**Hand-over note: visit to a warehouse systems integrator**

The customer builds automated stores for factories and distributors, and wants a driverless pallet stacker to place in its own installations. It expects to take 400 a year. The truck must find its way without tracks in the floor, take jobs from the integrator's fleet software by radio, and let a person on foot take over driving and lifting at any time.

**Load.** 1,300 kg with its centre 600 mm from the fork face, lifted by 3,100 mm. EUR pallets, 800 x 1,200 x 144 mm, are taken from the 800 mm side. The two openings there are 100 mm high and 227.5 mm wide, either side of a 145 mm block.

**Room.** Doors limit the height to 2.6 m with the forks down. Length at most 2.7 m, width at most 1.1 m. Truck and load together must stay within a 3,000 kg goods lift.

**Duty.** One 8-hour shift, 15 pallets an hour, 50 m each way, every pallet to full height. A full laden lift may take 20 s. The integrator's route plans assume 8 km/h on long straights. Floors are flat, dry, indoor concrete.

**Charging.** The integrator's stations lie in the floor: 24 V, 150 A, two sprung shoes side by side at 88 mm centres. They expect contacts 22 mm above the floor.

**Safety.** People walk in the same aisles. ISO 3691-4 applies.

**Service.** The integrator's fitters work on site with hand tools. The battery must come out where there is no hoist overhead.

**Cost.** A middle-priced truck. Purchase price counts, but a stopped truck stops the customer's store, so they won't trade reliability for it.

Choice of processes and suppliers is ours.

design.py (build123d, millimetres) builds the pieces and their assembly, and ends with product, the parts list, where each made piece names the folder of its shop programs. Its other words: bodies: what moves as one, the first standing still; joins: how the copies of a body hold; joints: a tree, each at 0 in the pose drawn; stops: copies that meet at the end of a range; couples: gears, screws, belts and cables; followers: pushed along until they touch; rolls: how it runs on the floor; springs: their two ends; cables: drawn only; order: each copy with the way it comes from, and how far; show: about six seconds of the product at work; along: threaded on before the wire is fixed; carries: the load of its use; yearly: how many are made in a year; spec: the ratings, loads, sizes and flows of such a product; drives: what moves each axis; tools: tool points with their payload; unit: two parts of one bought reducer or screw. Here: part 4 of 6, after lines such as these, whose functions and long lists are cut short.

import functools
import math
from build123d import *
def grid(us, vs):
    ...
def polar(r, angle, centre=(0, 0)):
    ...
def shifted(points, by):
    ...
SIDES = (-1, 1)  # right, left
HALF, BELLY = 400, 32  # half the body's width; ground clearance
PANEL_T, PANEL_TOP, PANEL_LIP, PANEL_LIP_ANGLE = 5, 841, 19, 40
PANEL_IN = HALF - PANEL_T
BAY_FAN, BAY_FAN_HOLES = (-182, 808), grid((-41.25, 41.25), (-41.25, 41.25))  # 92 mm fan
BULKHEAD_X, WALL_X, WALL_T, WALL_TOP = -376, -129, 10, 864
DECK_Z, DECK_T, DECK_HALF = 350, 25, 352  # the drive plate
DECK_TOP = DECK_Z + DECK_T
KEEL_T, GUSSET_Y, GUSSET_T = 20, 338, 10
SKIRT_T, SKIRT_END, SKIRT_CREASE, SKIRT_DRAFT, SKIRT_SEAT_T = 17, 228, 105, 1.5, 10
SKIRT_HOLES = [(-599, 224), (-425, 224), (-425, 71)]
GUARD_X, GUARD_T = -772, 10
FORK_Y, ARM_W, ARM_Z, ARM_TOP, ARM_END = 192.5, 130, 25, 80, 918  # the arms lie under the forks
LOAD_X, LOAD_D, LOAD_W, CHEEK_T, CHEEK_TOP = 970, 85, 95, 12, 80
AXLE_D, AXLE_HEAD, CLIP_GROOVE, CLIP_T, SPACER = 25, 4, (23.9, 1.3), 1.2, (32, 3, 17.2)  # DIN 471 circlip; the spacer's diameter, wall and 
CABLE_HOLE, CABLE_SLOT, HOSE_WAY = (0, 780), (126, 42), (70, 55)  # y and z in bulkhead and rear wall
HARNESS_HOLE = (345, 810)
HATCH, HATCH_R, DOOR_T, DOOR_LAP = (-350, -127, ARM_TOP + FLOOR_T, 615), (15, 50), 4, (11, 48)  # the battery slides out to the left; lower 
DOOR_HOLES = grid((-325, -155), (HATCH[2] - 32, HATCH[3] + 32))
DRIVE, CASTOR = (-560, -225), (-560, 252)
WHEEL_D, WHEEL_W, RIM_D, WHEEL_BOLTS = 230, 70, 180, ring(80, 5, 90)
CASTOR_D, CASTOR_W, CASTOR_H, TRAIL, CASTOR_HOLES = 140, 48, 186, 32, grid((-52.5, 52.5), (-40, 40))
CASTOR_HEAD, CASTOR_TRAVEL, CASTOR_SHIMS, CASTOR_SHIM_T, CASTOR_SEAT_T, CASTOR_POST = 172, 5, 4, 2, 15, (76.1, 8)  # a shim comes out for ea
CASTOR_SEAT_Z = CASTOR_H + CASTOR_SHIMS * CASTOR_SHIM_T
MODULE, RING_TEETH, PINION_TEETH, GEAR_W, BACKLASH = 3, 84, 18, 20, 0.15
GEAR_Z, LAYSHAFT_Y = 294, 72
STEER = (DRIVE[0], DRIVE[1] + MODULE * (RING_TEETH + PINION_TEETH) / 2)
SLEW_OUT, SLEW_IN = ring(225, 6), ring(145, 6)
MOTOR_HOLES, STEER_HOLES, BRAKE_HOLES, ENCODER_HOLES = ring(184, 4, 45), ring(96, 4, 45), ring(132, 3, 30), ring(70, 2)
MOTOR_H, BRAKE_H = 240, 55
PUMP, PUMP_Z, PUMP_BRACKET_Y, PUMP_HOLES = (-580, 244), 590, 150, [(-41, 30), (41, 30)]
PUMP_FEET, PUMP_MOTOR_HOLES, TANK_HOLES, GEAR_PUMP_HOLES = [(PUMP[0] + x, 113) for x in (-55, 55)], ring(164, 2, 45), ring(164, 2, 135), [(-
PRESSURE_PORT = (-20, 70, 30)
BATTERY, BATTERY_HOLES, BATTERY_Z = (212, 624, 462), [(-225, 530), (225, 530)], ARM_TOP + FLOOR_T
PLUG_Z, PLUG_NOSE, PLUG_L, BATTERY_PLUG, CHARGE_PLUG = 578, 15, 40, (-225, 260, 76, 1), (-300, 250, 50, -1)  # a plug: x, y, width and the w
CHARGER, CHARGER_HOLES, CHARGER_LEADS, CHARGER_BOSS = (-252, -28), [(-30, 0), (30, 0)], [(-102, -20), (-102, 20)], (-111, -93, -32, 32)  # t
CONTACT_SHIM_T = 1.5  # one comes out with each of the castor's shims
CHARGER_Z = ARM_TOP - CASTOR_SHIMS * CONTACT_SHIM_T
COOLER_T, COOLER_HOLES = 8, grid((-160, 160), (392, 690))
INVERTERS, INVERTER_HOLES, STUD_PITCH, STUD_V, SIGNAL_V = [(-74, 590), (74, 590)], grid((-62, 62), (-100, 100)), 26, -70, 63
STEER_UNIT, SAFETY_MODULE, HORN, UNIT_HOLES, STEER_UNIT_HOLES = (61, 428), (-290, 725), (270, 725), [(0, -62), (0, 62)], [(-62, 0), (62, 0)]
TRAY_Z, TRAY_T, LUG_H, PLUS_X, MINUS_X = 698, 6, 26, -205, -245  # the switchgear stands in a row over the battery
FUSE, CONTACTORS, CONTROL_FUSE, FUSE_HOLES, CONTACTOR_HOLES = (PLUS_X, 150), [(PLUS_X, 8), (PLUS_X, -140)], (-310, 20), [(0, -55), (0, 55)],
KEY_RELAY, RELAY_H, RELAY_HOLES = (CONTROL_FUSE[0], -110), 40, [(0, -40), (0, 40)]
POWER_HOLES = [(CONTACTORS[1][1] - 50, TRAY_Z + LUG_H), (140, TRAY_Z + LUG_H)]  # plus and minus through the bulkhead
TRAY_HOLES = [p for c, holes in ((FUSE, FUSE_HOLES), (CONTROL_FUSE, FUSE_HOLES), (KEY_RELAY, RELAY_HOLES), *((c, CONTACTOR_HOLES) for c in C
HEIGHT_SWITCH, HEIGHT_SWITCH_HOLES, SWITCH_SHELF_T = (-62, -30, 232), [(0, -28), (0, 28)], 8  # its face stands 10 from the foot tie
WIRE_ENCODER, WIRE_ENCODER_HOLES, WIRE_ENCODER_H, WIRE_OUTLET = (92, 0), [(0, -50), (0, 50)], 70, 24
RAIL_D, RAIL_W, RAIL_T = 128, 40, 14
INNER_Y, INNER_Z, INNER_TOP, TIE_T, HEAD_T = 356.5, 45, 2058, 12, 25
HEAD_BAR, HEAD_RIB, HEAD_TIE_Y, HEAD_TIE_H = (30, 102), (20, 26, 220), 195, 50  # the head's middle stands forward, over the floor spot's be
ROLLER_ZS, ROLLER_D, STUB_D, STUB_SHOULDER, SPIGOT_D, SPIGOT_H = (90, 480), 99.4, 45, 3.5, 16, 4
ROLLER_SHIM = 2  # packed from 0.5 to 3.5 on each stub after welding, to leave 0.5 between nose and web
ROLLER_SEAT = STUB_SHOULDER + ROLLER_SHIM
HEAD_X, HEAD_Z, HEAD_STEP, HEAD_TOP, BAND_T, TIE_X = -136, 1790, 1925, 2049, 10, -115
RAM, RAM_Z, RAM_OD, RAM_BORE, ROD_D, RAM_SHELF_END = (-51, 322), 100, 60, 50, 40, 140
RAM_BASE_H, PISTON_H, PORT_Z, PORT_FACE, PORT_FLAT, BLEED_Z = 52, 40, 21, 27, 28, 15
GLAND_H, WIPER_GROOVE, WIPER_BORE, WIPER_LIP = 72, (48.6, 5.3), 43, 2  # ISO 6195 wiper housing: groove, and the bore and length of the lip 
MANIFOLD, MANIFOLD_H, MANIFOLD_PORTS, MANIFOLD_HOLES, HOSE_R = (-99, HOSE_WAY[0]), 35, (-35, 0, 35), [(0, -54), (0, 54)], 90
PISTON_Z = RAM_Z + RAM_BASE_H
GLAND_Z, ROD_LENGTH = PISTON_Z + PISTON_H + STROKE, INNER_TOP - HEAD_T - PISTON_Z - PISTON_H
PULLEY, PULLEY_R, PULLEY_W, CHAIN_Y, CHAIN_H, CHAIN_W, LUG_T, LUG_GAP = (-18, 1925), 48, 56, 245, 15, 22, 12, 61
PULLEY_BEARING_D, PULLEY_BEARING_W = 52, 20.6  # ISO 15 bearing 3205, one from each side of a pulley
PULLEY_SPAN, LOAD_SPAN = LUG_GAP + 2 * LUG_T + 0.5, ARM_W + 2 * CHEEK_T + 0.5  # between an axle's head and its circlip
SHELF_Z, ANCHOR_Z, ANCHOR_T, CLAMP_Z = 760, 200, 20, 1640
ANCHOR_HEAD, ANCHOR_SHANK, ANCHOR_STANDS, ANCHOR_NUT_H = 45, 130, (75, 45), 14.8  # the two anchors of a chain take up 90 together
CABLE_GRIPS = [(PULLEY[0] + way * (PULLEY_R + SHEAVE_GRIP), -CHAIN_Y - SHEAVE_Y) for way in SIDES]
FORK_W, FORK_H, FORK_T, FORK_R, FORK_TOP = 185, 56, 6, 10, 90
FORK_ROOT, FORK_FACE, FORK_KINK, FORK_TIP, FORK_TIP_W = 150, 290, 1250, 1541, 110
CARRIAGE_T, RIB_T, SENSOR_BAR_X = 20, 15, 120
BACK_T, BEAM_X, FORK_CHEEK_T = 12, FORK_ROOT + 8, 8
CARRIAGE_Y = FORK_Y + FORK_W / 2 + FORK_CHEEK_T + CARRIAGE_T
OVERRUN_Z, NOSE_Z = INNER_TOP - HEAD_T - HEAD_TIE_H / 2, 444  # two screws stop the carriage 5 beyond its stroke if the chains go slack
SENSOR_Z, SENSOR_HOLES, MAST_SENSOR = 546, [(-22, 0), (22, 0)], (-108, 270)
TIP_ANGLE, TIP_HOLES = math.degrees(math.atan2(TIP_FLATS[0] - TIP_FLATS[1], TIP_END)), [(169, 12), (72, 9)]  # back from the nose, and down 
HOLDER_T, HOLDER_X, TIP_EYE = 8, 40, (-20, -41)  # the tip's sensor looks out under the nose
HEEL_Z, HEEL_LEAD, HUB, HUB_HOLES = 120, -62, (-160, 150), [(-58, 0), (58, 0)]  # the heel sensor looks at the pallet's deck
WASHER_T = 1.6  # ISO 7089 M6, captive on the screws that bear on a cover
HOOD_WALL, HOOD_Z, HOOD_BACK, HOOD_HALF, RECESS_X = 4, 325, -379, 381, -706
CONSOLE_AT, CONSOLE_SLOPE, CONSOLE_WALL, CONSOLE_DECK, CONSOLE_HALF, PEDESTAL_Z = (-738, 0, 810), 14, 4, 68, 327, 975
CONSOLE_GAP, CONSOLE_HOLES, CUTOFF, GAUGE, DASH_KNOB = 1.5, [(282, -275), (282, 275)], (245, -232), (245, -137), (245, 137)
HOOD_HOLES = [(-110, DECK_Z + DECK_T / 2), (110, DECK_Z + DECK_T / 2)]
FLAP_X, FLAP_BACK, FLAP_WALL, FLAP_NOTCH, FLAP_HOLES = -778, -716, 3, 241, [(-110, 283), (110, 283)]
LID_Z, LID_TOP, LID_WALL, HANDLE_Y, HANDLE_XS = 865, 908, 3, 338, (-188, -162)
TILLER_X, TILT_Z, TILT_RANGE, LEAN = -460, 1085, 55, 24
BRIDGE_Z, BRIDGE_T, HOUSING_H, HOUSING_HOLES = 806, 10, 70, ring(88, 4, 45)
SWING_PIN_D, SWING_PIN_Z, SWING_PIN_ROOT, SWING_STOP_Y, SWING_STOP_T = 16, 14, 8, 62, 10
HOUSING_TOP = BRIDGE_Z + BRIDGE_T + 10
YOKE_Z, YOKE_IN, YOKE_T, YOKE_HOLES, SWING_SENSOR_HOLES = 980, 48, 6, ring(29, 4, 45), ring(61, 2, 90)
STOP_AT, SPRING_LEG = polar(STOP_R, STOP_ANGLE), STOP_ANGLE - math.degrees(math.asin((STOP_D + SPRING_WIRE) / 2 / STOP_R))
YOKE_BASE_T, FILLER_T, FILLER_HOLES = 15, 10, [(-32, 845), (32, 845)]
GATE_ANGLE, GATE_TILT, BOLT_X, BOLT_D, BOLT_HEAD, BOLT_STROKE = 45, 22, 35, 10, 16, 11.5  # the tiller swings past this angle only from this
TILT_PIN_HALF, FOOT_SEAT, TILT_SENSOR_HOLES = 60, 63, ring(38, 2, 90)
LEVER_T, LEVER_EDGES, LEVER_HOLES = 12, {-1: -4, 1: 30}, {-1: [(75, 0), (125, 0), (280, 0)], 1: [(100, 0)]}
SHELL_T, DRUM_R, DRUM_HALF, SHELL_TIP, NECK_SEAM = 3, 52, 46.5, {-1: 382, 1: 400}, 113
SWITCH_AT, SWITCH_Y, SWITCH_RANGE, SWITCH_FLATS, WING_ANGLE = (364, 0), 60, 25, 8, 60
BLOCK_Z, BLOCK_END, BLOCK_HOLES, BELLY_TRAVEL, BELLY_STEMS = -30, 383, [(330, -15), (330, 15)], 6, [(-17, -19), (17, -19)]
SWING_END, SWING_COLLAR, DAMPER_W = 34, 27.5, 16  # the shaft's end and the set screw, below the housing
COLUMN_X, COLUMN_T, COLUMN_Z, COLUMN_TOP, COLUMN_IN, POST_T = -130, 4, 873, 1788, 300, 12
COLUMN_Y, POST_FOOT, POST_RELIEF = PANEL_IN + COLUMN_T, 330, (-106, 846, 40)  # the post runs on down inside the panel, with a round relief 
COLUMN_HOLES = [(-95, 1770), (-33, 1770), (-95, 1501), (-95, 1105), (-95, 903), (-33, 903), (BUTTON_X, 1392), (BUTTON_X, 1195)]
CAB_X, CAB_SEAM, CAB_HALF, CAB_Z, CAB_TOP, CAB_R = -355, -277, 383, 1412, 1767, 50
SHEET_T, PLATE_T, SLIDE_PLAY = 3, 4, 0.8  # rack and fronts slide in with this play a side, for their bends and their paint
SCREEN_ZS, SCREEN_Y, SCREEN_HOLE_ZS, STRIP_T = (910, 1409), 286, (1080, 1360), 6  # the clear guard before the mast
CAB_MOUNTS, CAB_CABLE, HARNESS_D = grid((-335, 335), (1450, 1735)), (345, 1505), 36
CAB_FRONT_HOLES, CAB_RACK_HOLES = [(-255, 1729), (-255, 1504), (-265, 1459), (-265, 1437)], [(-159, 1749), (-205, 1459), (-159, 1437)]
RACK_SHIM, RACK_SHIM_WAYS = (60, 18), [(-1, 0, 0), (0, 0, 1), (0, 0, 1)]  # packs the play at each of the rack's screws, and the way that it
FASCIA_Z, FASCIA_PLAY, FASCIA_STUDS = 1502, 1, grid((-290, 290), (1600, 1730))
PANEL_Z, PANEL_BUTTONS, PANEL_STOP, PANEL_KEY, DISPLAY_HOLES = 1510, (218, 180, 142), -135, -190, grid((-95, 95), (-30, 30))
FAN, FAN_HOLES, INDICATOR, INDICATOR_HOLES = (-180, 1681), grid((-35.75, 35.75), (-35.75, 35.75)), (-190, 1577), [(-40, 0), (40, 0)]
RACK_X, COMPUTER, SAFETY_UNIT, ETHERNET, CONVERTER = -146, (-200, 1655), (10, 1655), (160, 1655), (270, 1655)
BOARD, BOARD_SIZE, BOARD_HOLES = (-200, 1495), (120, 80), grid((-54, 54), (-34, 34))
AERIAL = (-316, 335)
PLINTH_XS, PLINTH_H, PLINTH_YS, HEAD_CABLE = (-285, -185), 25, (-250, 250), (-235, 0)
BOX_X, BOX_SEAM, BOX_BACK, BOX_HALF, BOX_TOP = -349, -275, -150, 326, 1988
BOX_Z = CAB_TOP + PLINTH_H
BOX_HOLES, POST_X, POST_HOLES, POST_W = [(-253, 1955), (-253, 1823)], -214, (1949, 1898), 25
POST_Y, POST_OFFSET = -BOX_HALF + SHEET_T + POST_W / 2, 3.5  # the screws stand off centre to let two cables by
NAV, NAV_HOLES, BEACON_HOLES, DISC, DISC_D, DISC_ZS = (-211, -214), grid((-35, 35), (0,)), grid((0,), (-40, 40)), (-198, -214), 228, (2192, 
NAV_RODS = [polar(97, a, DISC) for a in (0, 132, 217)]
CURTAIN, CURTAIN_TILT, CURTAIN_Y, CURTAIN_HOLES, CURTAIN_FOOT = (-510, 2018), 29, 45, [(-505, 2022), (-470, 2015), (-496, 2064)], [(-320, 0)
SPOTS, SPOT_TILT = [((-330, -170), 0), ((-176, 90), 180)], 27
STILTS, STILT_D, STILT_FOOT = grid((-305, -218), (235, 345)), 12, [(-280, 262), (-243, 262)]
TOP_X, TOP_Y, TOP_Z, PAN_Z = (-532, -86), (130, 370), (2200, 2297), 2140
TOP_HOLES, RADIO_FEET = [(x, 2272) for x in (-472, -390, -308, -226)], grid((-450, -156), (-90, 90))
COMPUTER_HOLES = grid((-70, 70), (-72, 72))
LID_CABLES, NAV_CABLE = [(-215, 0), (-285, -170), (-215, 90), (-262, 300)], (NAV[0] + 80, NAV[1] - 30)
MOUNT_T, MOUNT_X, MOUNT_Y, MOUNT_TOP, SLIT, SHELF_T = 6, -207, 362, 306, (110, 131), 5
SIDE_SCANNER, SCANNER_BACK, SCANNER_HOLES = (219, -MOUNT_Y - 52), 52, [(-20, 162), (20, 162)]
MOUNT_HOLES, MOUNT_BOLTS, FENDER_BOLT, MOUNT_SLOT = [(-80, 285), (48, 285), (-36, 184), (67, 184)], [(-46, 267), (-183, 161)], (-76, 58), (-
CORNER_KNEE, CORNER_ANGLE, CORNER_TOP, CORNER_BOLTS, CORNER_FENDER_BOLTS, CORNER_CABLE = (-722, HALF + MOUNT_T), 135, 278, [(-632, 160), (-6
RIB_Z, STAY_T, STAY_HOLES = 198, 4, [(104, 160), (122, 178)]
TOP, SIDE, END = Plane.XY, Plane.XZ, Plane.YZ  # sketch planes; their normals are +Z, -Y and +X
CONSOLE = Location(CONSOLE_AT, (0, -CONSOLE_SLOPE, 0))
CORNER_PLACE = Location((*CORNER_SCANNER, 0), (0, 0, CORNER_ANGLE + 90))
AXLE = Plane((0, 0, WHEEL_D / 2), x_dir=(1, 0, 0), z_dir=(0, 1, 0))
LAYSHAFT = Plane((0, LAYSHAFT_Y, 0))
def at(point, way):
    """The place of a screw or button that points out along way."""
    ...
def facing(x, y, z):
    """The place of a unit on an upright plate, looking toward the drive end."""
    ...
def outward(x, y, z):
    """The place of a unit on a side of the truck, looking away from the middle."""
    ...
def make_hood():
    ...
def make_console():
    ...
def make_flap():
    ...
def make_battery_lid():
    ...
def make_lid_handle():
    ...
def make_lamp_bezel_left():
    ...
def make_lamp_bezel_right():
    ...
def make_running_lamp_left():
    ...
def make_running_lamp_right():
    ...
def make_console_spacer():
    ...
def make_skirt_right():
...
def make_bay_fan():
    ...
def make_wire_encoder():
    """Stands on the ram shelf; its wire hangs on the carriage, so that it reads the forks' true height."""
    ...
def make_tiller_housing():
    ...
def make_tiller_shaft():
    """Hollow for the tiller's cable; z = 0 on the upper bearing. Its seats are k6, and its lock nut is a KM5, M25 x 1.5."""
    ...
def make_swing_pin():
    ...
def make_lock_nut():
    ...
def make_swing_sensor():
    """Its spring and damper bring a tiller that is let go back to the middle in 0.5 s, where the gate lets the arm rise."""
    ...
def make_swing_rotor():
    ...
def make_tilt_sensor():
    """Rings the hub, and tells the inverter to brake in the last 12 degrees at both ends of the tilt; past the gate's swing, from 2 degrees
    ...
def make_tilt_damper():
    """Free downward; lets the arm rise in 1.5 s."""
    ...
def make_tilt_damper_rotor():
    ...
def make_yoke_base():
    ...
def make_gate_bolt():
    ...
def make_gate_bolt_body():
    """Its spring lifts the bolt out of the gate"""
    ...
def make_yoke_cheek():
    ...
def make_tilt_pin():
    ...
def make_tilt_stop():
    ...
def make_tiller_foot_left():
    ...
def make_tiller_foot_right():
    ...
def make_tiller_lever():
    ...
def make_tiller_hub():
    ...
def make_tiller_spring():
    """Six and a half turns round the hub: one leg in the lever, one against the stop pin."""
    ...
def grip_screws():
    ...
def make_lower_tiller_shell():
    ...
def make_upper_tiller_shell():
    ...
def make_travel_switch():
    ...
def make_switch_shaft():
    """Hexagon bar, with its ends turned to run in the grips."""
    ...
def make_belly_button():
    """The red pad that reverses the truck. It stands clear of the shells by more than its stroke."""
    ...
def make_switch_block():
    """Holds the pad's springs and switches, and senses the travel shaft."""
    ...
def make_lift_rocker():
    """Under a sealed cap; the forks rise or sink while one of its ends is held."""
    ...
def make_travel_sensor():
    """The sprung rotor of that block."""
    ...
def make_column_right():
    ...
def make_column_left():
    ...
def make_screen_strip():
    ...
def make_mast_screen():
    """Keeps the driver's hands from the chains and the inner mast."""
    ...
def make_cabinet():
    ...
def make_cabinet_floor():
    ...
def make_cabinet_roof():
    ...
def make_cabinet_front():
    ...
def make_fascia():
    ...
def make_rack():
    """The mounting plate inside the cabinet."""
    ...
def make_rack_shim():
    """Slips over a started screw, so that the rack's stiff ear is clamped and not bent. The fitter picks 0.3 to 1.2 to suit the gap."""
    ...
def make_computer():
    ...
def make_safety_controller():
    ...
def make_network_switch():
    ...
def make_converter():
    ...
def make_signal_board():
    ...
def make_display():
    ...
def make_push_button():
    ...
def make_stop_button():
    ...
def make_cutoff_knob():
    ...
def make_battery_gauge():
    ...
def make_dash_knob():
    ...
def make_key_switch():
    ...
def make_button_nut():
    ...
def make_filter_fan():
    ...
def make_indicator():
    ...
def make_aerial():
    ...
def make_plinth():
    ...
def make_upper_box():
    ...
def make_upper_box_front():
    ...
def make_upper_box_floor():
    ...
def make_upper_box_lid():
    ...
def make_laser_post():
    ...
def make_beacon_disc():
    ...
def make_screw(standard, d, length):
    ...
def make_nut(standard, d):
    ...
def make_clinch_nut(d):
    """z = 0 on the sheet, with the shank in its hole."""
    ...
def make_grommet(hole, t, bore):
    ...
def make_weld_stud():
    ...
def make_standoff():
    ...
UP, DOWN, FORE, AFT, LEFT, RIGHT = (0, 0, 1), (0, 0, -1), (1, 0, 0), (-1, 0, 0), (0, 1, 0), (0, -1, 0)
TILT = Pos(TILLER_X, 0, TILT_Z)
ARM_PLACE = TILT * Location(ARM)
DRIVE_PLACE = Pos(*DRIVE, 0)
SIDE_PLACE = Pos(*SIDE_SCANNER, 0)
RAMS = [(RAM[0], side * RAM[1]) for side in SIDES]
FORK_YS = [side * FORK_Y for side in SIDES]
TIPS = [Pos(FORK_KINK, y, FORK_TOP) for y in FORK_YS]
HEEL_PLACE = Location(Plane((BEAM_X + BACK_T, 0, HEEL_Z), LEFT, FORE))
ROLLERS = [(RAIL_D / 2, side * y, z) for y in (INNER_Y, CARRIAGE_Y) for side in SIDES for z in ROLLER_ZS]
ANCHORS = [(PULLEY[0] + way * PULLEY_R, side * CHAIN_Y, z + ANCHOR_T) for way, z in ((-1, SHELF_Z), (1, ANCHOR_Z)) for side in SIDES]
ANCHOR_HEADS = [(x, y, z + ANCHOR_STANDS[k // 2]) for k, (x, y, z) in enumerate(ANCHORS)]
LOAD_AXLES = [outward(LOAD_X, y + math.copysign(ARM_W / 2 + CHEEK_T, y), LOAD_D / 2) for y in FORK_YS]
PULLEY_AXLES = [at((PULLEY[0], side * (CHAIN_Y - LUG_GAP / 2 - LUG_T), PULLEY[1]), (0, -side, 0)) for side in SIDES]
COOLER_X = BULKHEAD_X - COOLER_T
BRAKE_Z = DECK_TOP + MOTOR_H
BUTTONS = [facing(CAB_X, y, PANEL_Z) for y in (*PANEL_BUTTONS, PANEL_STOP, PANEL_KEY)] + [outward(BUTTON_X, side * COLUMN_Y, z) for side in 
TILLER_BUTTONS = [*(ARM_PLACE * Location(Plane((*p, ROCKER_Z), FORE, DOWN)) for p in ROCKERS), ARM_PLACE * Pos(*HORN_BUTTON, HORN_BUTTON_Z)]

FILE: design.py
SWING_PLACE = Pos(TILLER_X, 0, HOUSING_TOP - HOUSING_H)
FANS = [outward(FAN[0], side * CAB_HALF, FAN[1]) for side in SIDES]
INDICATORS = [outward(INDICATOR[0], side * CAB_HALF, INDICATOR[1]) for side in SIDES]
BOARD_PLACE = facing(RACK_X - 9, *BOARD)


def plates(x, ys, z, t):
    """Places for plates drawn on SIDE, with their middles at these y."""
    return [Pos(x, y + t / 2, z) for y in ys]


def along_y(x, y, z):
    return Location(Plane((x, y, z), x_dir=FORE, z_dir=LEFT))


def on(place, points, height):
    return [place * Pos(u, v, height) for u, v in points]


def on_sides(y, points, sides=SIDES):
    return [outward(x, side * y, z) for side in sides for x, z in points]


# Name: standard, diameter, length, places. The truck shakes, so every metric screw comes with a locking patch to DIN 267-28.
SCREWS = {
    "Castor screw": ("ISO4762", 10, 30, [at((x, y, CASTOR_H - 8), DOWN) for x, y in shifted(CASTOR_HOLES, CASTOR)]),
    "Wheel bolt": ("ISO4762", 10, 25, [DRIVE_PLACE * Location(AXLE) * at((u, v, 12), DOWN) for u, v in WHEEL_BOLTS]),
    "Ring gear screw": ("ISO4762", 10, 55, on(DRIVE_PLACE, SLEW_IN, GEAR_Z + GEAR_W + 20)),
    "Slewing ring screw": ("ISO4762", 10, 55, on(DRIVE_PLACE, SLEW_OUT, DECK_TOP)),
    "Motor screw": ("ISO4762", 8, 25, on(DRIVE_PLACE, MOTOR_HOLES, DECK_TOP + 12) + on(Pos(*STEER, 0), STEER_HOLES, DECK_TOP + 12)),
    "Brake screw": ("ISO4762", 6, 60, on(DRIVE_PLACE, BRAKE_HOLES, BRAKE_Z + BRAKE_H - 7)),
    "Encoder screw": ("ISO4762", 4, 12, on(DRIVE_PLACE, ENCODER_HOLES, BRAKE_Z + BRAKE_H + 4)),
    "Pinion screw": ("ISO4762", 6, 16, [at((*STEER, GEAR_Z - 3), DOWN)]),
    "Pump screw": ("ISO4762", 10, 25, [at((PUMP[0] + u, PUMP_BRACKET_Y, PUMP_Z + v), RIGHT) for u, v in PUMP_HOLES] + on(Pos(0, 0, 0), PUMP_FEET, DECK_TOP + 10)),
    "Pump motor screw": ("ISO4762", 6, 20, on(Pos(*PUMP, PUMP_Z), PUMP_MOTOR_HOLES, 70)),
    "Tank screw": ("ISO4762", 6, 70, on(Pos(*PUMP, PUMP_Z), TANK_HOLES, 60)),
    "Gear pump screw": ("ISO4762", 8, 100, [at((*p, PUMP_Z - 85), DOWN) for p in shifted(GEAR_PUMP_HOLES, PUMP)]),
    "Battery screw": ("ISO4762", 10, 25, [at((WALL_X + WALL_T, *p), FORE) for p in BATTERY_HOLES]),
    "Contact block screw": ("ISO4762", 8, 40, [at((*p, CHARGER_Z - 24), DOWN) for p in shifted(CHARGER_HOLES, CHARGER)]),
    "Cooling plate screw": ("ISO7380", 8, 16, [facing(COOLER_X, *p) for p in COOLER_HOLES]),
    "Inverter screw": ("ISO7380", 6, 16, [p for c in INVERTERS for p in on(facing(COOLER_X, *c), INVERTER_HOLES, 9)]),
    "Switchgear screw": ("ISO7380", 6, 12, on(Pos(0, 0, TRAY_Z), TRAY_HOLES, 6)),
    "Controller screw": ("ISO7380", 6, 12, on(facing(COOLER_X, *STEER_UNIT), STEER_UNIT_HOLES, 6) + [p for c in (SAFETY_MODULE, HORN) for p in on(facing(BULKHEAD_X, *c), UNIT_HOLES, 6)]),
    "Door screw": ("ISO7380", 8, 20, on_sides(HALF + DOOR_T, DOOR_HOLES, [1])),
    "Bay fan screw": ("ISO4762", 4, 35, on(facing(BULKHEAD_X, *BAY_FAN), BAY_FAN_HOLES, 25)),
    "Wire encoder screw": ("ISO7380", 6, 16, on(Pos(*WIRE_ENCODER, RAM_Z), WIRE_ENCODER_HOLES, 6)),
    "Height switch screw": ("ISO4762", 5, 16, on(Pos(*HEIGHT_SWITCH), HEIGHT_SWITCH_HOLES, 6)),
    "Manifold screw": ("ISO4762", 6, 30, on(Pos(*MANIFOLD, SHELF_Z), MANIFOLD_HOLES, ANCHOR_T)),
    "Ram foot screw": ("ISO4762", 10, 20, [at((*p, ARM_TOP - 3), DOWN) for p in RAMS]),
    "Rod screw": ("ISO4762", 16, 50, [Pos(*p, INNER_TOP) for p in RAMS]),
    "Overrun screw": ("ISO4762", 12, 12, [at((0, side * (CARRIAGE_Y - CARRIAGE_T / 2), OVERRUN_Z), FORE) for side in SIDES]),
    "Sensor screw": ("ISO4762", 5, 20, [at((SENSOR_BAR_X + 10, u, SENSOR_Z), FORE) for u, v in SENSOR_HOLES] + on(facing(-TIE_T, *MAST_SENSOR), SENSOR_HOLES, 10) + on(HEEL_PLACE, SENSOR_HOLES, 10)),
    "Hub screw": ("ISO4762", 5, 16, on(facing(BEAM_X, *HUB), HUB_HOLES, 6)),
    "Tip screw": ("ISO7380", 8, 16, [tip * Location(tip_leg()) * Pos(*p, FORK_T) for tip in TIPS for p in TIP_HOLES]),
    "Tiller housing screw": ("ISO7380", 8, 20, on(Pos(TILLER_X, 0, 0), HOUSING_HOLES, HOUSING_TOP)),
    "Swing sensor screw": ("ISO4762", 4, 30, [at((TILLER_X + u, v, HOUSING_TOP - HOUSING_H - 21), DOWN) for u, v in SWING_SENSOR_HOLES]),
    "Collar screw": ("ISO4026", 5, 8, [SWING_PLACE * at((0, -19, -SWING_COLLAR), RIGHT)]),
    "Filler screw": ("ISO7380", 10, 20, [facing(BULKHEAD_X - FILLER_T, *p) for p in FILLER_HOLES]),
    "Yoke screw": ("ISO4762", 6, 25, on(Pos(TILLER_X, 0, 0), YOKE_HOLES, YOKE_Z + YOKE_BASE_T)),
    "Tilt sensor screw": ("ISO7380", 4, 25, on_sides(YOKE_IN + YOKE_T, shifted(TILT_SENSOR_HOLES, (TILLER_X, TILT_Z)), [-1])),
    "Foot screw": ("ISO7380", 5, 12, on_sides(FOOT_SEAT, shifted([STOP_AT], (TILLER_X, TILT_Z)))),
    "Shell screw": ("ISO4762", 5, 12, [ARM_PLACE * at((*p, LEVER_EDGES[side] + side * SHELL_T), (0, 0, side)) for side in SIDES for p in LEVER_HOLES[side]]),
    "Grip screw": ("TAPPING", 4.2, 13, [ARM_PLACE * at((x, y, z - 4), DOWN) for x, y, z in grip_screws()]),
    "Switch block screw": ("ISO4762", 4, 12, [ARM_PLACE * at((*p, BLOCK_Z - SHELL_T), DOWN) for p in BLOCK_HOLES]),
    "Hood screw": ("ISO7380", 6, 16, [facing(RECESS_X - WASHER_T, *p) for p in HOOD_HOLES]),
    "Console screw": ("ISO4762", 6, 80, on(CONSOLE, CONSOLE_HOLES, CONSOLE_DECK + WASHER_T)),
    "Flap screw": ("ISO7380", 6, 12, [facing(FLAP_X - WASHER_T, *p) for p in FLAP_HOLES]),
    "Lid screw": ("ISO7380", 6, 16, [Pos(x, side * HANDLE_Y, LID_TOP + WASHER_T + SHELL_T * (side < 0)) for side in SIDES for x in HANDLE_XS]),
    "Screen screw": ("ISO7380", 6, 12, [facing(COLUMN_X - WASHER_T, *p) for p in grid((-SCREEN_Y, SCREEN_Y), SCREEN_HOLE_ZS)]),
    "Skirt screw": ("ISO7380", 8, 25, on_sides(HALF, SKIRT_HOLES)),
    "Column screw": ("ISO7380", 8, 16, on_sides(COLUMN_Y, COLUMN_HOLES)),
    "Cabinet screw": ("ISO7380", 8, 16, [facing(COLUMN_X - SHEET_T, *p) for p in CAB_MOUNTS]),
    "Rack screw": ("ISO7380", 6, 12, on_sides(CAB_HALF, CAB_RACK_HOLES)),
    "Front screw": ("ISO7380", 6, 12, on_sides(CAB_HALF, CAB_FRONT_HOLES)),
    "Unit screw": ("ISO7380", 6, 12, on(facing(RACK_X, *COMPUTER), COMPUTER_HOLES, 3) + [p for c in (SAFETY_UNIT, ETHERNET, CONVERTER) for p in on(facing(RACK_X, *c), UNIT_HOLES, 3)]),
    "Board screw": ("ISO4762", 3, 8, on(BOARD_PLACE, BOARD_HOLES, 1.6)),
    "Display screw": ("ISO7380", 4, 10, [at((CAB_X + SHEET_T, u, PANEL_Z + v), FORE) for u, v in DISPLAY_HOLES]),
    "Fan screw": ("ISO7380", 3, 10, [p for fan in FANS for p in on(fan, FAN_HOLES, 5)]),
    "Indicator screw": ("ISO4762", 3, 25, [p for lamp in INDICATORS for p in on(lamp, INDICATOR_HOLES, 20)]),
    "Plinth screw": ("ISO7380", 8, 40, [at((*p, CAB_TOP - PLATE_T), DOWN) for p in grid(PLINTH_XS, PLINTH_YS)]),
    "Upper box screw": ("ISO7380", 6, 12, on_sides(BOX_HALF, BOX_HOLES)),
    "Post screw": ("ISO7380", 8, 30, on_sides(BOX_HALF, [(POST_X + POST_OFFSET, z) for z in POST_HOLES], [-1])),
    "Levelling rod": ("ROD", 8, 90, [Pos(*p, DISC_ZS[0] + 90) for p in NAV_RODS]),
    "Laser screw": ("ISO7380", 5, 12, [at((*p, DISC_ZS[1]), DOWN) for p in shifted(NAV_HOLES, NAV)]),
    "Beacon screw": ("ISO7380", 5, 12, on(Pos(*NAV, 0), BEACON_HOLES, DISC_ZS[0] + PLATE_T)),
    "Spot screw": ("ISO7380", 8, 16, [at((*p, BOX_TOP - PLATE_T), DOWN) for p, turn in SPOTS]),
    "Stilt screw": ("ISO7380", 6, 10, [at((*p, BOX_TOP - PLATE_T), DOWN) for p in STILT_FOOT]),
    "Bracket screw": ("ISO7380", 6, 12, on(Pos(0, 0, 0), CURTAIN_FOOT, BOX_TOP + PLATE_T)),
    "Curtain scanner screw": ("ISO7380", 5, 12, on_sides(CURTAIN_Y + PLATE_T, CURTAIN_HOLES)),
    "Radio screw": ("ISO7380", 6, 12, [at((x, y, z), way) for y, way in zip(TOP_Y, (RIGHT, LEFT)) for x, z in TOP_HOLES]),
    "Radio foot screw": ("ISO4762", 10, 16, [at((*p, TOP_Z[0]), DOWN) for p in shifted(RADIO_FEET, (0, sum(TOP_Y) / 2))]),
    "Mount screw": ("ISO7380", 8, 16, on_sides(HALF + MOUNT_T, MOUNT_HOLES, [-1])),
    "Mount bolt": ("ISO7380", 10, 20, on_sides(HALF + MOUNT_T, [*MOUNT_BOLTS, FENDER_BOLT], [-1])),
    "Stay screw": ("ISO7380", 5, 8, on_sides(HALF + MOUNT_T + STAY_T, STAY_HOLES, [-1])),
    "Corner bolt": ("ISO7380", 10, 20, on_sides(HALF + MOUNT_T, CORNER_BOLTS + CORNER_FENDER_BOLTS, [1])),
    "Scanner screw": ("ISO7380", 6, 16, [place * at((u, SCANNER_BACK + MOUNT_T, z), LEFT) for place in (SIDE_PLACE, CORNER_PLACE) for u, z in SCANNER_HOLES]),
}
COVER_WASHERS = [place * Pos(0, 0, -WASHER_T) for name in ("Hood screw", "Console screw", "Flap screw", "Lid screw", "Screen screw") for place in SCREWS[name][3]]

# Name: its screw, the grip under that screw's head, and for each screw the sheet that holds the nut
CLINCHED = {
    "Mount nut": ("Mount screw", MOUNT_T + PANEL_T, ["Side panel right-1" if x < 0 else None for x, z in MOUNT_HOLES]),
    "Mount bolt nut": ("Mount bolt", MOUNT_T + PANEL_T, 3 * ["Side panel right-1"]),
    "Door nut": ("Door screw", DOOR_T + PANEL_T, ["Side panel left-1" if z < HATCH[2] else None for x, z in DOOR_HOLES]),
    "Cabinet nut": ("Cabinet screw", SHEET_T + COLUMN_T, 2 * ["Column right-1"] + 2 * ["Column left-1"]),
    "Rack nut": ("Rack screw", 2 * SHEET_T + SLIDE_PLAY, 6 * ["Rack-1"]),
    "Unit nut": ("Unit screw", 3 + SHEET_T, 10 * ["Rack-1"]),
    "Front nut": ("Front screw", 2 * SHEET_T + SLIDE_PLAY, 8 * ["Cabinet front-1"]),
    "Plinth nut": ("Plinth screw", PLINTH_H + 2 * PLATE_T, 4 * ["Upper box floor-1"]),
    "Upper box nut": ("Upper box screw", 2 * SHEET_T + SLIDE_PLAY, 4 * ["Upper box front-1"]),
    "Bracket nut": ("Bracket screw", 2 * PLATE_T, 2 * ["Upper box lid-1"]),
}

# Name: hole, thickness of the wall, bore, places
GROMMETS = {
    "Harness grommet": (HARNESS_D + 8, WALL_T, HARNESS_D + 4, [facing(WALL_X, side * HARNESS_HOLE[0], HARNESS_HOLE[1]) for side in SIDES]),
    "Cabinet grommet": (HARNESS_D, SHEET_T + COLUMN_T, HARNESS_D - 4, [facing(COLUMN_X - SHEET_T, side * CAB_CABLE[0], CAB_CABLE[1]) for side in SIDES]),
    "Roof grommet": (40, PLATE_T, 36, [Pos(*HEAD_CABLE, z) for z in (CAB_TOP, BOX_Z + PLATE_T)]),
    "Lid grommet": (16, PLATE_T, 8, [Pos(*p, BOX_TOP) for p in LID_CABLES[:3]]),
    "Stilt grommet": (16, PLATE_T + 6, 8, [Pos(*LID_CABLES[3], BOX_TOP + 6)]),
    "Stilt plate grommet": (16, 6, 8, [Pos(*LID_CABLES[3], BOX_TOP + 39)]),
    "Top grommet": (16, SHEET_T, 8, [Pos(*LID_CABLES[3], z + SHEET_T) for z in (PAN_Z, TOP_Z[0])]),
    "Disc grommet": (14, PLATE_T, 11, [Pos(POST_X, POST_Y, DISC_ZS[0] + PLATE_T), Pos(*NAV_CABLE, DISC_ZS[1] + PLATE_T)]),
    "Hose grommet": (30, WALL_T, 24, [facing(x, *HOSE_WAY) for x in (BULKHEAD_X, WALL_X)]),
    "Power grommet": (30, WALL_T, 19, [facing(BULKHEAD_X, *p) for p in POWER_HOLES]),
    "Beam grommet": (20, BACK_T, 15, [facing(BEAM_X, HEEL_LEAD, HEEL_Z)]),
    "Side grommet": (20, PANEL_T, 9, [outward(MOUNT_SLOT[0], -HALF, MOUNT_SLOT[1])]),
    "Corner grommet": (14, MOUNT_T, 8, [at((CORNER_CABLE[0], HALF, CORNER_CABLE[1]), RIGHT)]),
}


def grommets(name):
    return copies(make_grommet(*GROMMETS[name][:3]), GROMMETS[name][3])


def nut_places(name):
    screw, grip, sheets = CLINCHED[name]
    return [place * Pos(0, 0, -grip) * Rot(180, 0, 0) for place, sheet in zip(SCREWS[screw][3], sheets) if sheet]


def nuts(name):
    return copies(make_clinch_nut(SCREWS[CLINCHED[name][0]][1]), nut_places(name))


def screws(name):
    return copies(make_screw(*SCREWS[name][:3]), SCREWS[name][3])


def copies(piece, places):
    return [place * piece for place in places]


if __name__ == "__main__":
    here = Pos(0, 0, 0)
    rams = lambda z: [Pos(x, y, z) * Rot(0, 0, 180 * (y > 0)) for x, y in RAMS]
    rails = lambda y, z: [Pos(0, -y, z), Pos(RAIL_D, y, z) * Rot(0, 0, 180)]
    mirrored = lambda y: [-y, y]
    load_bearings = [along_y(LOAD_X, y + offset, LOAD_D / 2) for y in FORK_YS for offset in (-LOAD_W / 2, LOAD_W / 2 - 15)]
    pulley_bearings = [along_y(PULLEY[0], y + offset, PULLEY[1]) for y in mirrored(CHAIN_Y) for offset in (-PULLEY_W / 2, PULLEY_W / 2 - PULLEY_BEARING_W)]
    tiller_bearings = [Pos(TILLER_X, 0, HOUSING_TOP - z) for z in (15, HOUSING_H)]
    assembly = Compound(children=[
        Pos(BULKHEAD_X, 0, 0) * make_bulkhead(),  # Bulkhead-1
        Pos(WALL_X, 0, 0) * make_rear_wall(),  # Rear wall-1
        Pos(0, -PANEL_IN, 0) * make_side_panel_right(),  # Side panel right-1
        Pos(0, PANEL_IN, 0) * make_side_panel_left(),  # Side panel left-1
        Pos(0, 0, ARM_TOP) * make_battery_floor(),  # Battery floor-1
        Pos(0, 0, TRAY_Z) * make_switchgear_tray(),  # Switchgear tray-1
        Pos(0, PANEL_IN, 0) * make_hatch_lintel(),  # Hatch lintel-1
        Pos(0, HALF, 0) * make_battery_door(),  # Battery door-1
        Pos(0, 0, DECK_Z) * make_drive_plate(),  # Drive plate-1
        here * make_keel(),  # Keel-1
        *copies(make_drive_gusset(), plates(BULKHEAD_X, mirrored(GUSSET_Y), DECK_TOP, GUSSET_T)),  # Drive gusset
        *copies(make_skirt_seat(), plates(0, mirrored(HALF - SKIRT_T - SKIRT_SEAT_T / 2), 0, SKIRT_SEAT_T)),  # Skirt seat
        Pos(GUARD_X, 0, 0) * make_front_guard(),  # Front guard-1
        Pos(FLAP_X + FLAP_WALL, 0, FLAP_HOLES[0][1]) * make_flap_bar(),  # Flap bar-1
        Pos(*CASTOR, CASTOR_SEAT_Z + CASTOR_SEAT_T) * make_castor_post(),  # Castor post-1
        Pos(*CASTOR, CASTOR_SEAT_Z) * make_castor_seat(),  # Castor seat-1
        *copies(make_castor_shim(), [Pos(*CASTOR, CASTOR_H + k * CASTOR_SHIM_T) for k in range(CASTOR_SHIMS)]),  # Castor shim

        Pos(PUMP[0], 0, 0) * make_pump_bracket(),  # Pump bracket-1
        Pos(TILLER_X, 0, BRIDGE_Z) * make_tiller_bridge(),  # Tiller bridge-1
        *copies(make_swing_stop(), plates(TILLER_X + SWING_PIN_D / 2 + 0.05, mirrored(SWING_STOP_Y), BRIDGE_Z + BRIDGE_T, SWING_STOP_T)),  # Swing stop
        here * make_notch_filler(),  # Notch filler-1
        *copies(make_hood_bracket(), [Pos(0, y, 0) for u, y in CONSOLE_HOLES]),  # Hood bracket
        Pos(WALL_X, 0, WALL_TOP - 6) * make_lid_ledge(),  # Lid ledge-1
        *copies(make_lid_bracket(), [Pos(0, y, 0) for y in mirrored(HANDLE_Y)]),  # Lid bracket
        *copies(make_support_arm(), [Pos(BULKHEAD_X + WALL_T, y, ARM_Z) for y in FORK_YS]),  # Support arm
        *copies(make_wheel_cheek(), plates(LOAD_X, [y + d for y in FORK_YS for d in mirrored((ARM_W + CHEEK_T) / 2)], LOAD_D / 2, CHEEK_T)),  # Wheel cheek
        Pos(0, 0, ARM_TOP) * make_ram_shelf(),  # Ram shelf-1
        Pos(0, 0, SHELF_Z) * make_anchor_shelf(),  # Anchor shelf-1
        Pos(*HEIGHT_SWITCH) * make_switch_shelf(),  # Switch shelf-1
        rails(HALF, BELLY)[0] * make_outer_rail_right(),  # Outer rail right-1
        rails(HALF, BELLY)[1] * make_outer_rail_left(),  # Outer rail left-1
        here * make_mast_head(),  # Mast head-1
        Pos(0, 0, HEAD_Z) * make_mast_tie(),  # Mast tie-1
        *copies(make_column_post(), plates(0, mirrored(PANEL_IN - POST_T / 2), 0, POST_T)),  # Column post
        *copies(make_ram_clamp(), [Pos(*RAMS[0], CLAMP_Z + 10) * Rot(180, 0, 0), Pos(*RAMS[1], CLAMP_Z)]),  # Ram clamp
        Pos(WALL_X + WALL_T, 0, 0) * make_cable_guide(),  # Cable guide-1
        *copies(make_load_wheel(), [along_y(LOAD_X, y, LOAD_D / 2) for y in FORK_YS]),  # Load wheel
        *copies(make_load_axle(), LOAD_AXLES),  # Load axle
        *copies(bearing_inner(25, 52, 15), load_bearings),  # Load bearing inner
        *copies(bearing_outer(25, 52, 15), load_bearings),  # Load bearing outer
        *copies(make_wheel_spacer(), [at((LOAD_X, y + side * LOAD_W / 2, LOAD_D / 2), (0, side, 0)) for y in FORK_YS for side in SIDES]),  # Wheel spacer
        Pos(*CASTOR, 0) * make_castor_plate(),  # Castor plate-1
        Pos(*CASTOR, 0) * make_castor_stem(),  # Castor stem-1
        Pos(*CASTOR, 0) * make_castor_fork(),  # Castor fork-1
        along_y(CASTOR[0] + TRAIL, CASTOR[1], CASTOR_D / 2) * make_castor_wheel(),  # Castor wheel-1
        DRIVE_PLACE * Location(AXLE) * make_drive_tyre(),  # Drive tyre-1
        DRIVE_PLACE * Location(AXLE) * make_drive_rim(),  # Drive rim-1
        DRIVE_PLACE * make_gearbox_case(),  # Gearbox case-1
        DRIVE_PLACE * Location(AXLE) * make_gearbox_output(),  # Gearbox output-1
        DRIVE_PLACE * Location(LAYSHAFT) * make_gearbox_layshaft(),  # Gearbox layshaft-1
        DRIVE_PLACE * make_gearbox_input(),  # Gearbox input-1
        Pos(*DRIVE, GEAR_Z) * make_ring_gear(),  # Ring gear-1
        Pos(*DRIVE, GEAR_Z + GEAR_W) * make_slewing_ring_inner(),  # Slewing ring inner-1
        Pos(*DRIVE, GEAR_Z + GEAR_W) * make_slewing_ring_outer(),  # Slewing ring outer-1
        Pos(*DRIVE, DECK_TOP) * make_traction_motor(),  # Traction motor-1
        Pos(*DRIVE, DECK_TOP) * make_traction_rotor(),  # Traction rotor-1
        Pos(*DRIVE, BRAKE_Z) * make_brake(),  # Brake-1
        Pos(*DRIVE, BRAKE_Z + BRAKE_H) * make_speed_encoder(),  # Speed encoder-1
        Pos(*STEER, DECK_TOP) * make_steering_motor(),  # Steering motor-1
        Pos(*STEER, DECK_TOP) * make_steering_output(),  # Steering output-1
        Pos(*STEER, GEAR_Z) * make_steering_pinion(),  # Steering pinion-1
        Pos(*STEER, GEAR_Z - 3) * washer(6.6, 28, 3),  # Pinion washer-1
        Pos(*PUMP, PUMP_Z) * make_valve_block(),  # Valve block-1
        Pos(*PUMP, PUMP_Z) * at(PRESSURE_PORT, LEFT) * make_pressure_sensor(),  # Pressure sensor-1
        Pos(*PUMP, PUMP_Z) * make_pump_motor(),  # Pump motor-1
        Pos(*PUMP, PUMP_Z) * make_gear_pump(),  # Gear pump-1
        Pos(*PUMP, PUMP_Z) * make_oil_tank(),  # Oil tank-1
        Pos(*MANIFOLD, SHELF_Z) * make_hose_manifold(),  # Hose manifold-1
        Pos(WALL_X - BATTERY[0], 0, BATTERY_Z) * make_battery(),  # Battery-1
        outward(*BATTERY_PLUG[:2], PLUG_Z) * make_battery_plug(),  # Battery plug-1
        Plane((*CHARGE_PLUG[:2], PLUG_Z), FORE, RIGHT) * make_charge_plug(),  # Charge plug-1
        Pos(*CHARGER, CHARGER_Z) * make_charging_contacts(),  # Charging contacts-1
        *copies(make_contact_shim(), [Pos(*CHARGER, CHARGER_Z + k * CONTACT_SHIM_T) for k in range(CASTOR_SHIMS)]),  # Contact shim
        Pos(COOLER_X, 0, 0) * make_cooling_plate(),  # Cooling plate-1
        facing(COOLER_X, *INVERTERS[0]) * make_inverter(),  # Traction inverter-1
        facing(COOLER_X, *INVERTERS[1]) * make_inverter(),  # Pump inverter-1
        facing(COOLER_X, *STEER_UNIT) * make_steering_controller(),  # Steering controller-1
        *copies(make_contactor(), on(here, CONTACTORS, TRAY_Z)),  # Main contactor
        Pos(*FUSE, TRAY_Z) * make_main_fuse(),  # Main fuse-1
        Pos(*CONTROL_FUSE, TRAY_Z) * make_control_fuse(),  # Control fuse-1
        Pos(*KEY_RELAY, TRAY_Z) * make_key_relay(),  # Key relay-1
        Pos(*HEIGHT_SWITCH) * make_height_switch(),  # Height switch-1
        facing(BULKHEAD_X, *SAFETY_MODULE) * make_safety_module(),  # Safety drive module-1
        facing(BULKHEAD_X, *HORN) * make_horn(),  # Horn-1
        facing(BULKHEAD_X, *BAY_FAN) * make_bay_fan(),  # Bay fan-1
        Pos(*WIRE_ENCODER, RAM_Z) * make_wire_encoder(),  # Lift height encoder-1
        *copies(make_ram_base(), rams(RAM_Z)),  # Ram base
        *copies(make_ram_tube(), rams(PISTON_Z - 10)),  # Ram tube
        *copies(make_ram_sleeve(), rams(GLAND_Z - 20)),  # Ram sleeve
        *copies(make_ram_gland(), rams(GLAND_Z)),  # Ram gland
        *copies(washer(ROD_D - 1, 48, 6.3), rams(GLAND_Z + 46.7)),  # Rod seal
        *copies(o_ring(45, 3), rams(GLAND_Z + 10)),  # Gland O-ring
        *copies(make_bleed_plug(), [place * at((0, 33.7, BLEED_Z), LEFT) for place in rams(GLAND_Z - 20)]),  # Bleed plug
        *copies(make_guide_ring(), rams(PISTON_Z + 8.15)),  # Piston guide ring
        *copies(make_rod_wiper(), rams(GLAND_Z + GLAND_H - WIPER_LIP - WIPER_GROOVE[1] + 0.1)),  # Rod wiper
        *copies(make_ram_piston(), rams(PISTON_Z)),  # Ram piston
        *copies(make_ram_rod(), rams(PISTON_Z + PISTON_H)),  # Ram rod
        *copies(make_burst_valve(), [place * at((0, PORT_FACE, PORT_Z), LEFT) for place in rams(RAM_Z)]),  # Burst valve
        *copies(washer(11, 36, 3), rams(ARM_TOP - 3)),  # Ram foot washer
        *copies(make_inner_rail(), rails(INNER_Y, INNER_Z)),  # Inner rail
        Pos(-TIE_T, 0, 0) * make_inner_foot_tie(),  # Inner foot tie-1
        *copies(make_inner_head_tie(), [Pos(0, 0, INNER_TOP - HEAD_T - HEAD_TIE_H) * place for place in (Rot(0, 0, 180), Pos(-TIE_T, 0, 0))]),  # Inner head tie
        Pos(HEAD_BAR[1] - HEAD_RIB[0] - 6, 0, INNER_TOP - HEAD_T) * make_inner_head_rib(),  # Inner head rib-1
        Pos(HEAD_BAR[0] + 6, 0, 0) * make_head_vane(),  # Head vane-1
        Pos(0, 0, INNER_TOP - HEAD_T) * make_inner_head(),  # Inner head-1
        *copies(make_pulley_lug(), plates(PULLEY[0], [y + d for y in mirrored(CHAIN_Y) for d in mirrored((LUG_GAP + LUG_T) / 2)], PULLEY[1], LUG_T)),  # Pulley lug
        *copies(make_chain_pulley(), [along_y(PULLEY[0], y, PULLEY[1]) for y in mirrored(CHAIN_Y)]),  # Chain pulley
        *copies(make_pulley_axle(), PULLEY_AXLES),  # Pulley axle
        *copies(make_circlip(), [place * Pos(0, 0, -span - 0.05) for places, span in ((LOAD_AXLES, LOAD_SPAN), (PULLEY_AXLES, PULLEY_SPAN)) for place in places]),  # Circlip
        *copies(bearing_inner(AXLE_D, PULLEY_BEARING_D, PULLEY_BEARING_W), pulley_bearings),  # Pulley bearing inner
        *copies(bearing_outer(AXLE_D, PULLEY_BEARING_D, PULLEY_BEARING_W), pulley_bearings),  # Pulley bearing outer
        *copies(washer(25.1, 35, 2), [along_y(PULLEY[0], y + d - 1, PULLEY[1]) for y in mirrored(CHAIN_Y) for d in mirrored((LUG_GAP + PULLEY_W) / 4)]),  # Pulley shim
        *copies(make_roller_stub(), [outward(*p) for p in ROLLERS]),  # Roller stub
        *copies(washer(STUB_D + 0.2, 55, ROLLER_SHIM), [outward(*p) * Pos(0, 0, STUB_SHOULDER) for p in ROLLERS]),  # Roller shim
        *copies(make_guide_roller_hub(), [outward(*p) * Pos(0, 0, ROLLER_SEAT) for p in ROLLERS]),  # Guide roller hub
        *copies(make_guide_roller(), [outward(*p) * Pos(0, 0, ROLLER_SEAT) for p in ROLLERS]),  # Guide roller
        *copies(make_chain_anchor(), [Pos(*p) for p in ANCHOR_HEADS]),  # Chain anchor
        *copies(make_nut("ISO4032", 16), [Pos(x, y, z + dz) for dz in (0, -ANCHOR_T - ANCHOR_NUT_H, -ANCHOR_T - 2 * ANCHOR_NUT_H) for x, y, z in ANCHORS]),  # Anchor nut
        *copies(make_cable_gland(), [Pos(*p, z + ANCHOR_T) for p, z in zip(CABLE_GRIPS, (SHELF_Z, ANCHOR_Z))]),  # Cable gland
        *copies(make_fork(), [Pos(FORK_ROOT, y, FORK_TOP) for y in FORK_YS]),  # Fork
        *copies(make_fork_tip(), TIPS),  # Fork tip
        *copies(make_tip_holder(), TIPS),  # Tip holder
        *copies(make_tip_sensor(), [tip * at((HOLDER_X, *TIP_EYE), AFT) for tip in TIPS]),  # Tip sensor
        *copies(make_fork_rib(), plates(FORK_ROOT, [y + d for y in FORK_YS for d in mirrored(FORK_W / 2 - FORK_T - RIB_T / 2)], FORK_TOP - FORK_H, RIB_T)),  # Fork rib
        *copies(make_fork_cheek(), plates(0, [y + d for y in FORK_YS for d in mirrored((FORK_W + FORK_CHEEK_T) / 2)], 0, FORK_CHEEK_T)),  # Fork cheek
        *copies(make_carriage_side(), plates(0, mirrored(CARRIAGE_Y - CARRIAGE_T / 2), 0, CARRIAGE_T)),  # Carriage side
        Pos(FORK_FACE - BACK_T, 0, FORK_TOP) * make_carriage_back(),  # Carriage back-1
        Pos(BEAM_X, 0, FORK_TOP) * make_fork_beam(),  # Fork beam-1
        Pos(0, 0, ANCHOR_Z) * make_anchor_plate(),  # Anchor plate-1
        Pos(SENSOR_BAR_X - 12, 0, 0) * make_sensor_bar(),  # Sensor bar-1
        Plane((SENSOR_BAR_X, 0, SENSOR_Z), LEFT, FORE) * make_pallet_sensor(),  # Pallet sensor-1
        HEEL_PLACE * make_pallet_sensor(),  # Heel sensor-1
        facing(BEAM_X, *HUB) * make_sensor_hub(),  # Sensor hub-1
        facing(-TIE_T, *MAST_SENSOR) * make_pallet_sensor(),  # Mast sensor-1
        here * make_hood(),  # Hood-1
        CONSOLE * make_console(),  # Console-1
        *copies(make_console_spacer(), on(CONSOLE, CONSOLE_HOLES, 0)),  # Console spacer
        here * make_flap(),  # Flap-1
        here * make_battery_lid(),  # Battery lid-1
        Pos(0, -HANDLE_Y, LID_TOP) * make_lid_handle(),  # Lid handle-1
        here * make_lamp_bezel_right(),  # Lamp bezel right-1
        here * make_lamp_bezel_left(),  # Lamp bezel left-1
        here * make_running_lamp_right(),  # Running lamp right-1
        here * make_running_lamp_left(),  # Running lamp left-1
        here * make_skirt_right(),  # Skirt right-1
        here * make_skirt_left(),  # Skirt left-1
        Pos(TILLER_X, 0, HOUSING_TOP) * make_tiller_housing(),  # Tiller housing-1
        Pos(TILLER_X, 0, HOUSING_TOP) * make_tiller_shaft(),  # Tiller shaft-1
        *copies(bearing_inner(25, 52, 15), tiller_bearings),  # Tiller bearing inner
        *copies(bearing_outer(25, 52, 15), tiller_bearings),  # Tiller bearing outer
        SWING_PLACE * make_lock_nut(),  # Lock nut-1
        SWING_PLACE * make_swing_sensor(),  # Tiller angle encoder-1
        SWING_PLACE * make_swing_rotor(),  # Tiller angle rotor-1
        Plane((TILLER_X - SWING_PIN_ROOT, 0, HOUSING_TOP + SWING_PIN_Z), UP, AFT) * make_swing_pin(),  # Swing pin-1
        Pos(TILLER_X, 0, YOKE_Z) * make_yoke_base(),  # Yoke base-1
        Pos(TILLER_X + BOLT_X, 0, 0) * make_gate_bolt_body(),  # Gate bolt body-1
        Pos(TILLER_X + BOLT_X, 0, 0) * make_gate_bolt(),  # Gate bolt-1
        *copies(make_yoke_cheek(), plates(TILLER_X, mirrored(YOKE_IN + YOKE_T / 2), TILT_Z, YOKE_T)),  # Yoke cheek
        TILT * make_tiller_foot_right(),  # Tiller foot right-1
        TILT * make_tiller_foot_left(),  # Tiller foot left-1
        along_y(TILLER_X, 0, TILT_Z) * make_tilt_pin(),  # Tilt pin-1
        along_y(TILLER_X + STOP_AT[0], 0, TILT_Z + STOP_AT[1]) * make_tilt_stop(),  # Tilt stop-1
        ARM_PLACE * make_tiller_lever(),  # Tiller lever-1
        along_y(TILLER_X, 0, TILT_Z) * make_tiller_hub(),  # Tiller hub-1
        along_y(TILLER_X, -YOKE_IN, TILT_Z) * make_tilt_sensor(),  # Tiller tilt encoder-1
        along_y(TILLER_X, 10 - YOKE_IN, TILT_Z) * make_tilt_damper(),  # Tilt damper-1
        along_y(TILLER_X, 10 - YOKE_IN, TILT_Z) * make_tilt_damper_rotor(),  # Tilt damper rotor-1
        TILT * make_tiller_spring(),  # Tiller spring-1
        ARM_PLACE * make_lower_tiller_shell(),  # Lower tiller shell-1
        ARM_PLACE * make_upper_tiller_shell(),  # Upper tiller shell-1
        ARM_PLACE * make_belly_button(),  # Belly button-1
        ARM_PLACE * make_switch_block(),  # Switch block-1
        *copies(make_lift_rocker(), TILLER_BUTTONS[:2]),  # Lift rocker
        TILLER_BUTTONS[2] * make_push_button(),  # Horn button-1
        ARM_PLACE * make_travel_sensor(),  # Travel sensor-1
        ARM_PLACE * along_y(SWITCH_AT[0], 0, SWITCH_AT[1]) * make_switch_shaft(),  # Switch shaft-1
        *copies(make_travel_switch(), [ARM_PLACE * Location(Plane((SWITCH_AT[0], side * (SWITCH_Y + 0.5), SWITCH_AT[1]), SIDE.from_local_coords(polar(1, -WING_ANGLE)), (0, side, 0))) for side in SIDES]),  # Travel switch
        here * make_column_right(),  # Column right-1
        here * make_column_left(),  # Column left-1
        *copies(make_screen_strip(), [Pos(COLUMN_X + COLUMN_T + STRIP_T, 3 - COLUMN_IN, 0) * Rot(0, 0, 180), Pos(COLUMN_X + COLUMN_T, COLUMN_IN - 3, 0)]),  # Screen strip
        Pos(COLUMN_X, 0, 0) * make_mast_screen(),  # Mast screen-1
        here * make_cabinet(),  # Cabinet-1
        Pos(0, 0, CAB_Z) * make_cabinet_floor(),  # Cabinet floor-1
        Pos(0, 0, CAB_TOP - PLATE_T) * make_cabinet_roof(),  # Cabinet roof-1
        here * make_cabinet_front(),  # Cabinet front-1
        here * make_fascia(),  # Fascia-1
        *copies(make_weld_stud(), [at((CAB_X, *p), FORE) for p in FASCIA_STUDS]),  # Fascia stud
        *copies(make_nut("ISO4032", 5), [at((CAB_X + SHEET_T, *p), FORE) for p in FASCIA_STUDS]),  # Fascia nut
        here * make_rack(),  # Rack-1
        *copies(make_rack_shim(), [Plane((x, side * (CAB_HALF - SHEET_T - SLIDE_PLAY), z), x_dir=way, z_dir=(0, side, 0)).location for side in SIDES for (x, z), way in zip(CAB_RACK_HOLES, RACK_SHIM_WAYS)]),  # Rack shim
        facing(RACK_X, *COMPUTER) * make_computer(),  # Navigation computer-1
        facing(RACK_X, *SAFETY_UNIT) * make_safety_controller(),  # Safety controller-1
        facing(RACK_X, *ETHERNET) * make_network_switch(),  # Network switch-1
        facing(RACK_X, *CONVERTER) * make_converter(),  # DC converter-1
        BOARD_PLACE * make_signal_board(),  # Signal board-1
        *copies(make_standoff(), on(BOARD_PLACE, BOARD_HOLES, -12)),  # Board standoff
        facing(CAB_X, 0, PANEL_Z) * make_display(),  # Display-1
        BUTTONS[0] * make_push_button(),  # Start button-1
        *copies(make_push_button(), [BUTTONS[k] for k in (1, 6, 10)]),  # Hold button
        *copies(make_push_button(), [BUTTONS[k] for k in (2, 5, 9)]),  # Reset button
        *copies(make_push_button(), [BUTTONS[k] for k in (7, 11)]),  # Mode button
        *copies(make_stop_button(), [BUTTONS[k] for k in (3, 8, 12)]),  # Emergency stop button
        BUTTONS[4] * make_key_switch(),  # Key switch-1
        BUTTONS[13] * make_cutoff_knob(),  # Cut-off stop button-1
        BUTTONS[14] * make_battery_gauge(),  # Battery gauge-1
        BUTTONS[15] * make_dash_knob(),  # Slow travel switch-1
        *copies(make_button_nut(), [place * Pos(0, 0, -t) for places, t in ((BUTTONS[:5], SHEET_T), (BUTTONS[5:], COLUMN_T), (TILLER_BUTTONS, SHELL_T)) for place in places]),  # Button nut
        *copies(make_filter_fan(), FANS),  # Filter fan
        *copies(make_indicator(), INDICATORS),  # Indicator lamp
        *copies(make_aerial(), [Pos(AERIAL[0], y, CAB_TOP) for y in mirrored(AERIAL[1])]),  # Aerial

        *copies(make_nut("ISO4035", 8), [at((AERIAL[0], y, CAB_TOP - PLATE_T), DOWN) for y in mirrored(AERIAL[1])]),  # Aerial nut
        *copies(make_plinth(), [Pos(x, 0, CAB_TOP) for x in PLINTH_XS]),  # Plinth
        here * make_upper_box(),  # Upper box-1
        here * make_upper_box_front(),  # Upper box front-1
        Pos(0, 0, BOX_Z) * make_upper_box_floor(),  # Upper box floor-1
        Pos(0, 0, BOX_TOP - PLATE_T) * make_upper_box_lid(),  # Upper box lid-1
        Pos(POST_X, POST_Y, 0) * make_laser_post(),  # Laser post-1
        Pos(0, 0, DISC_ZS[0]) * make_beacon_disc(),  # Beacon disc-1
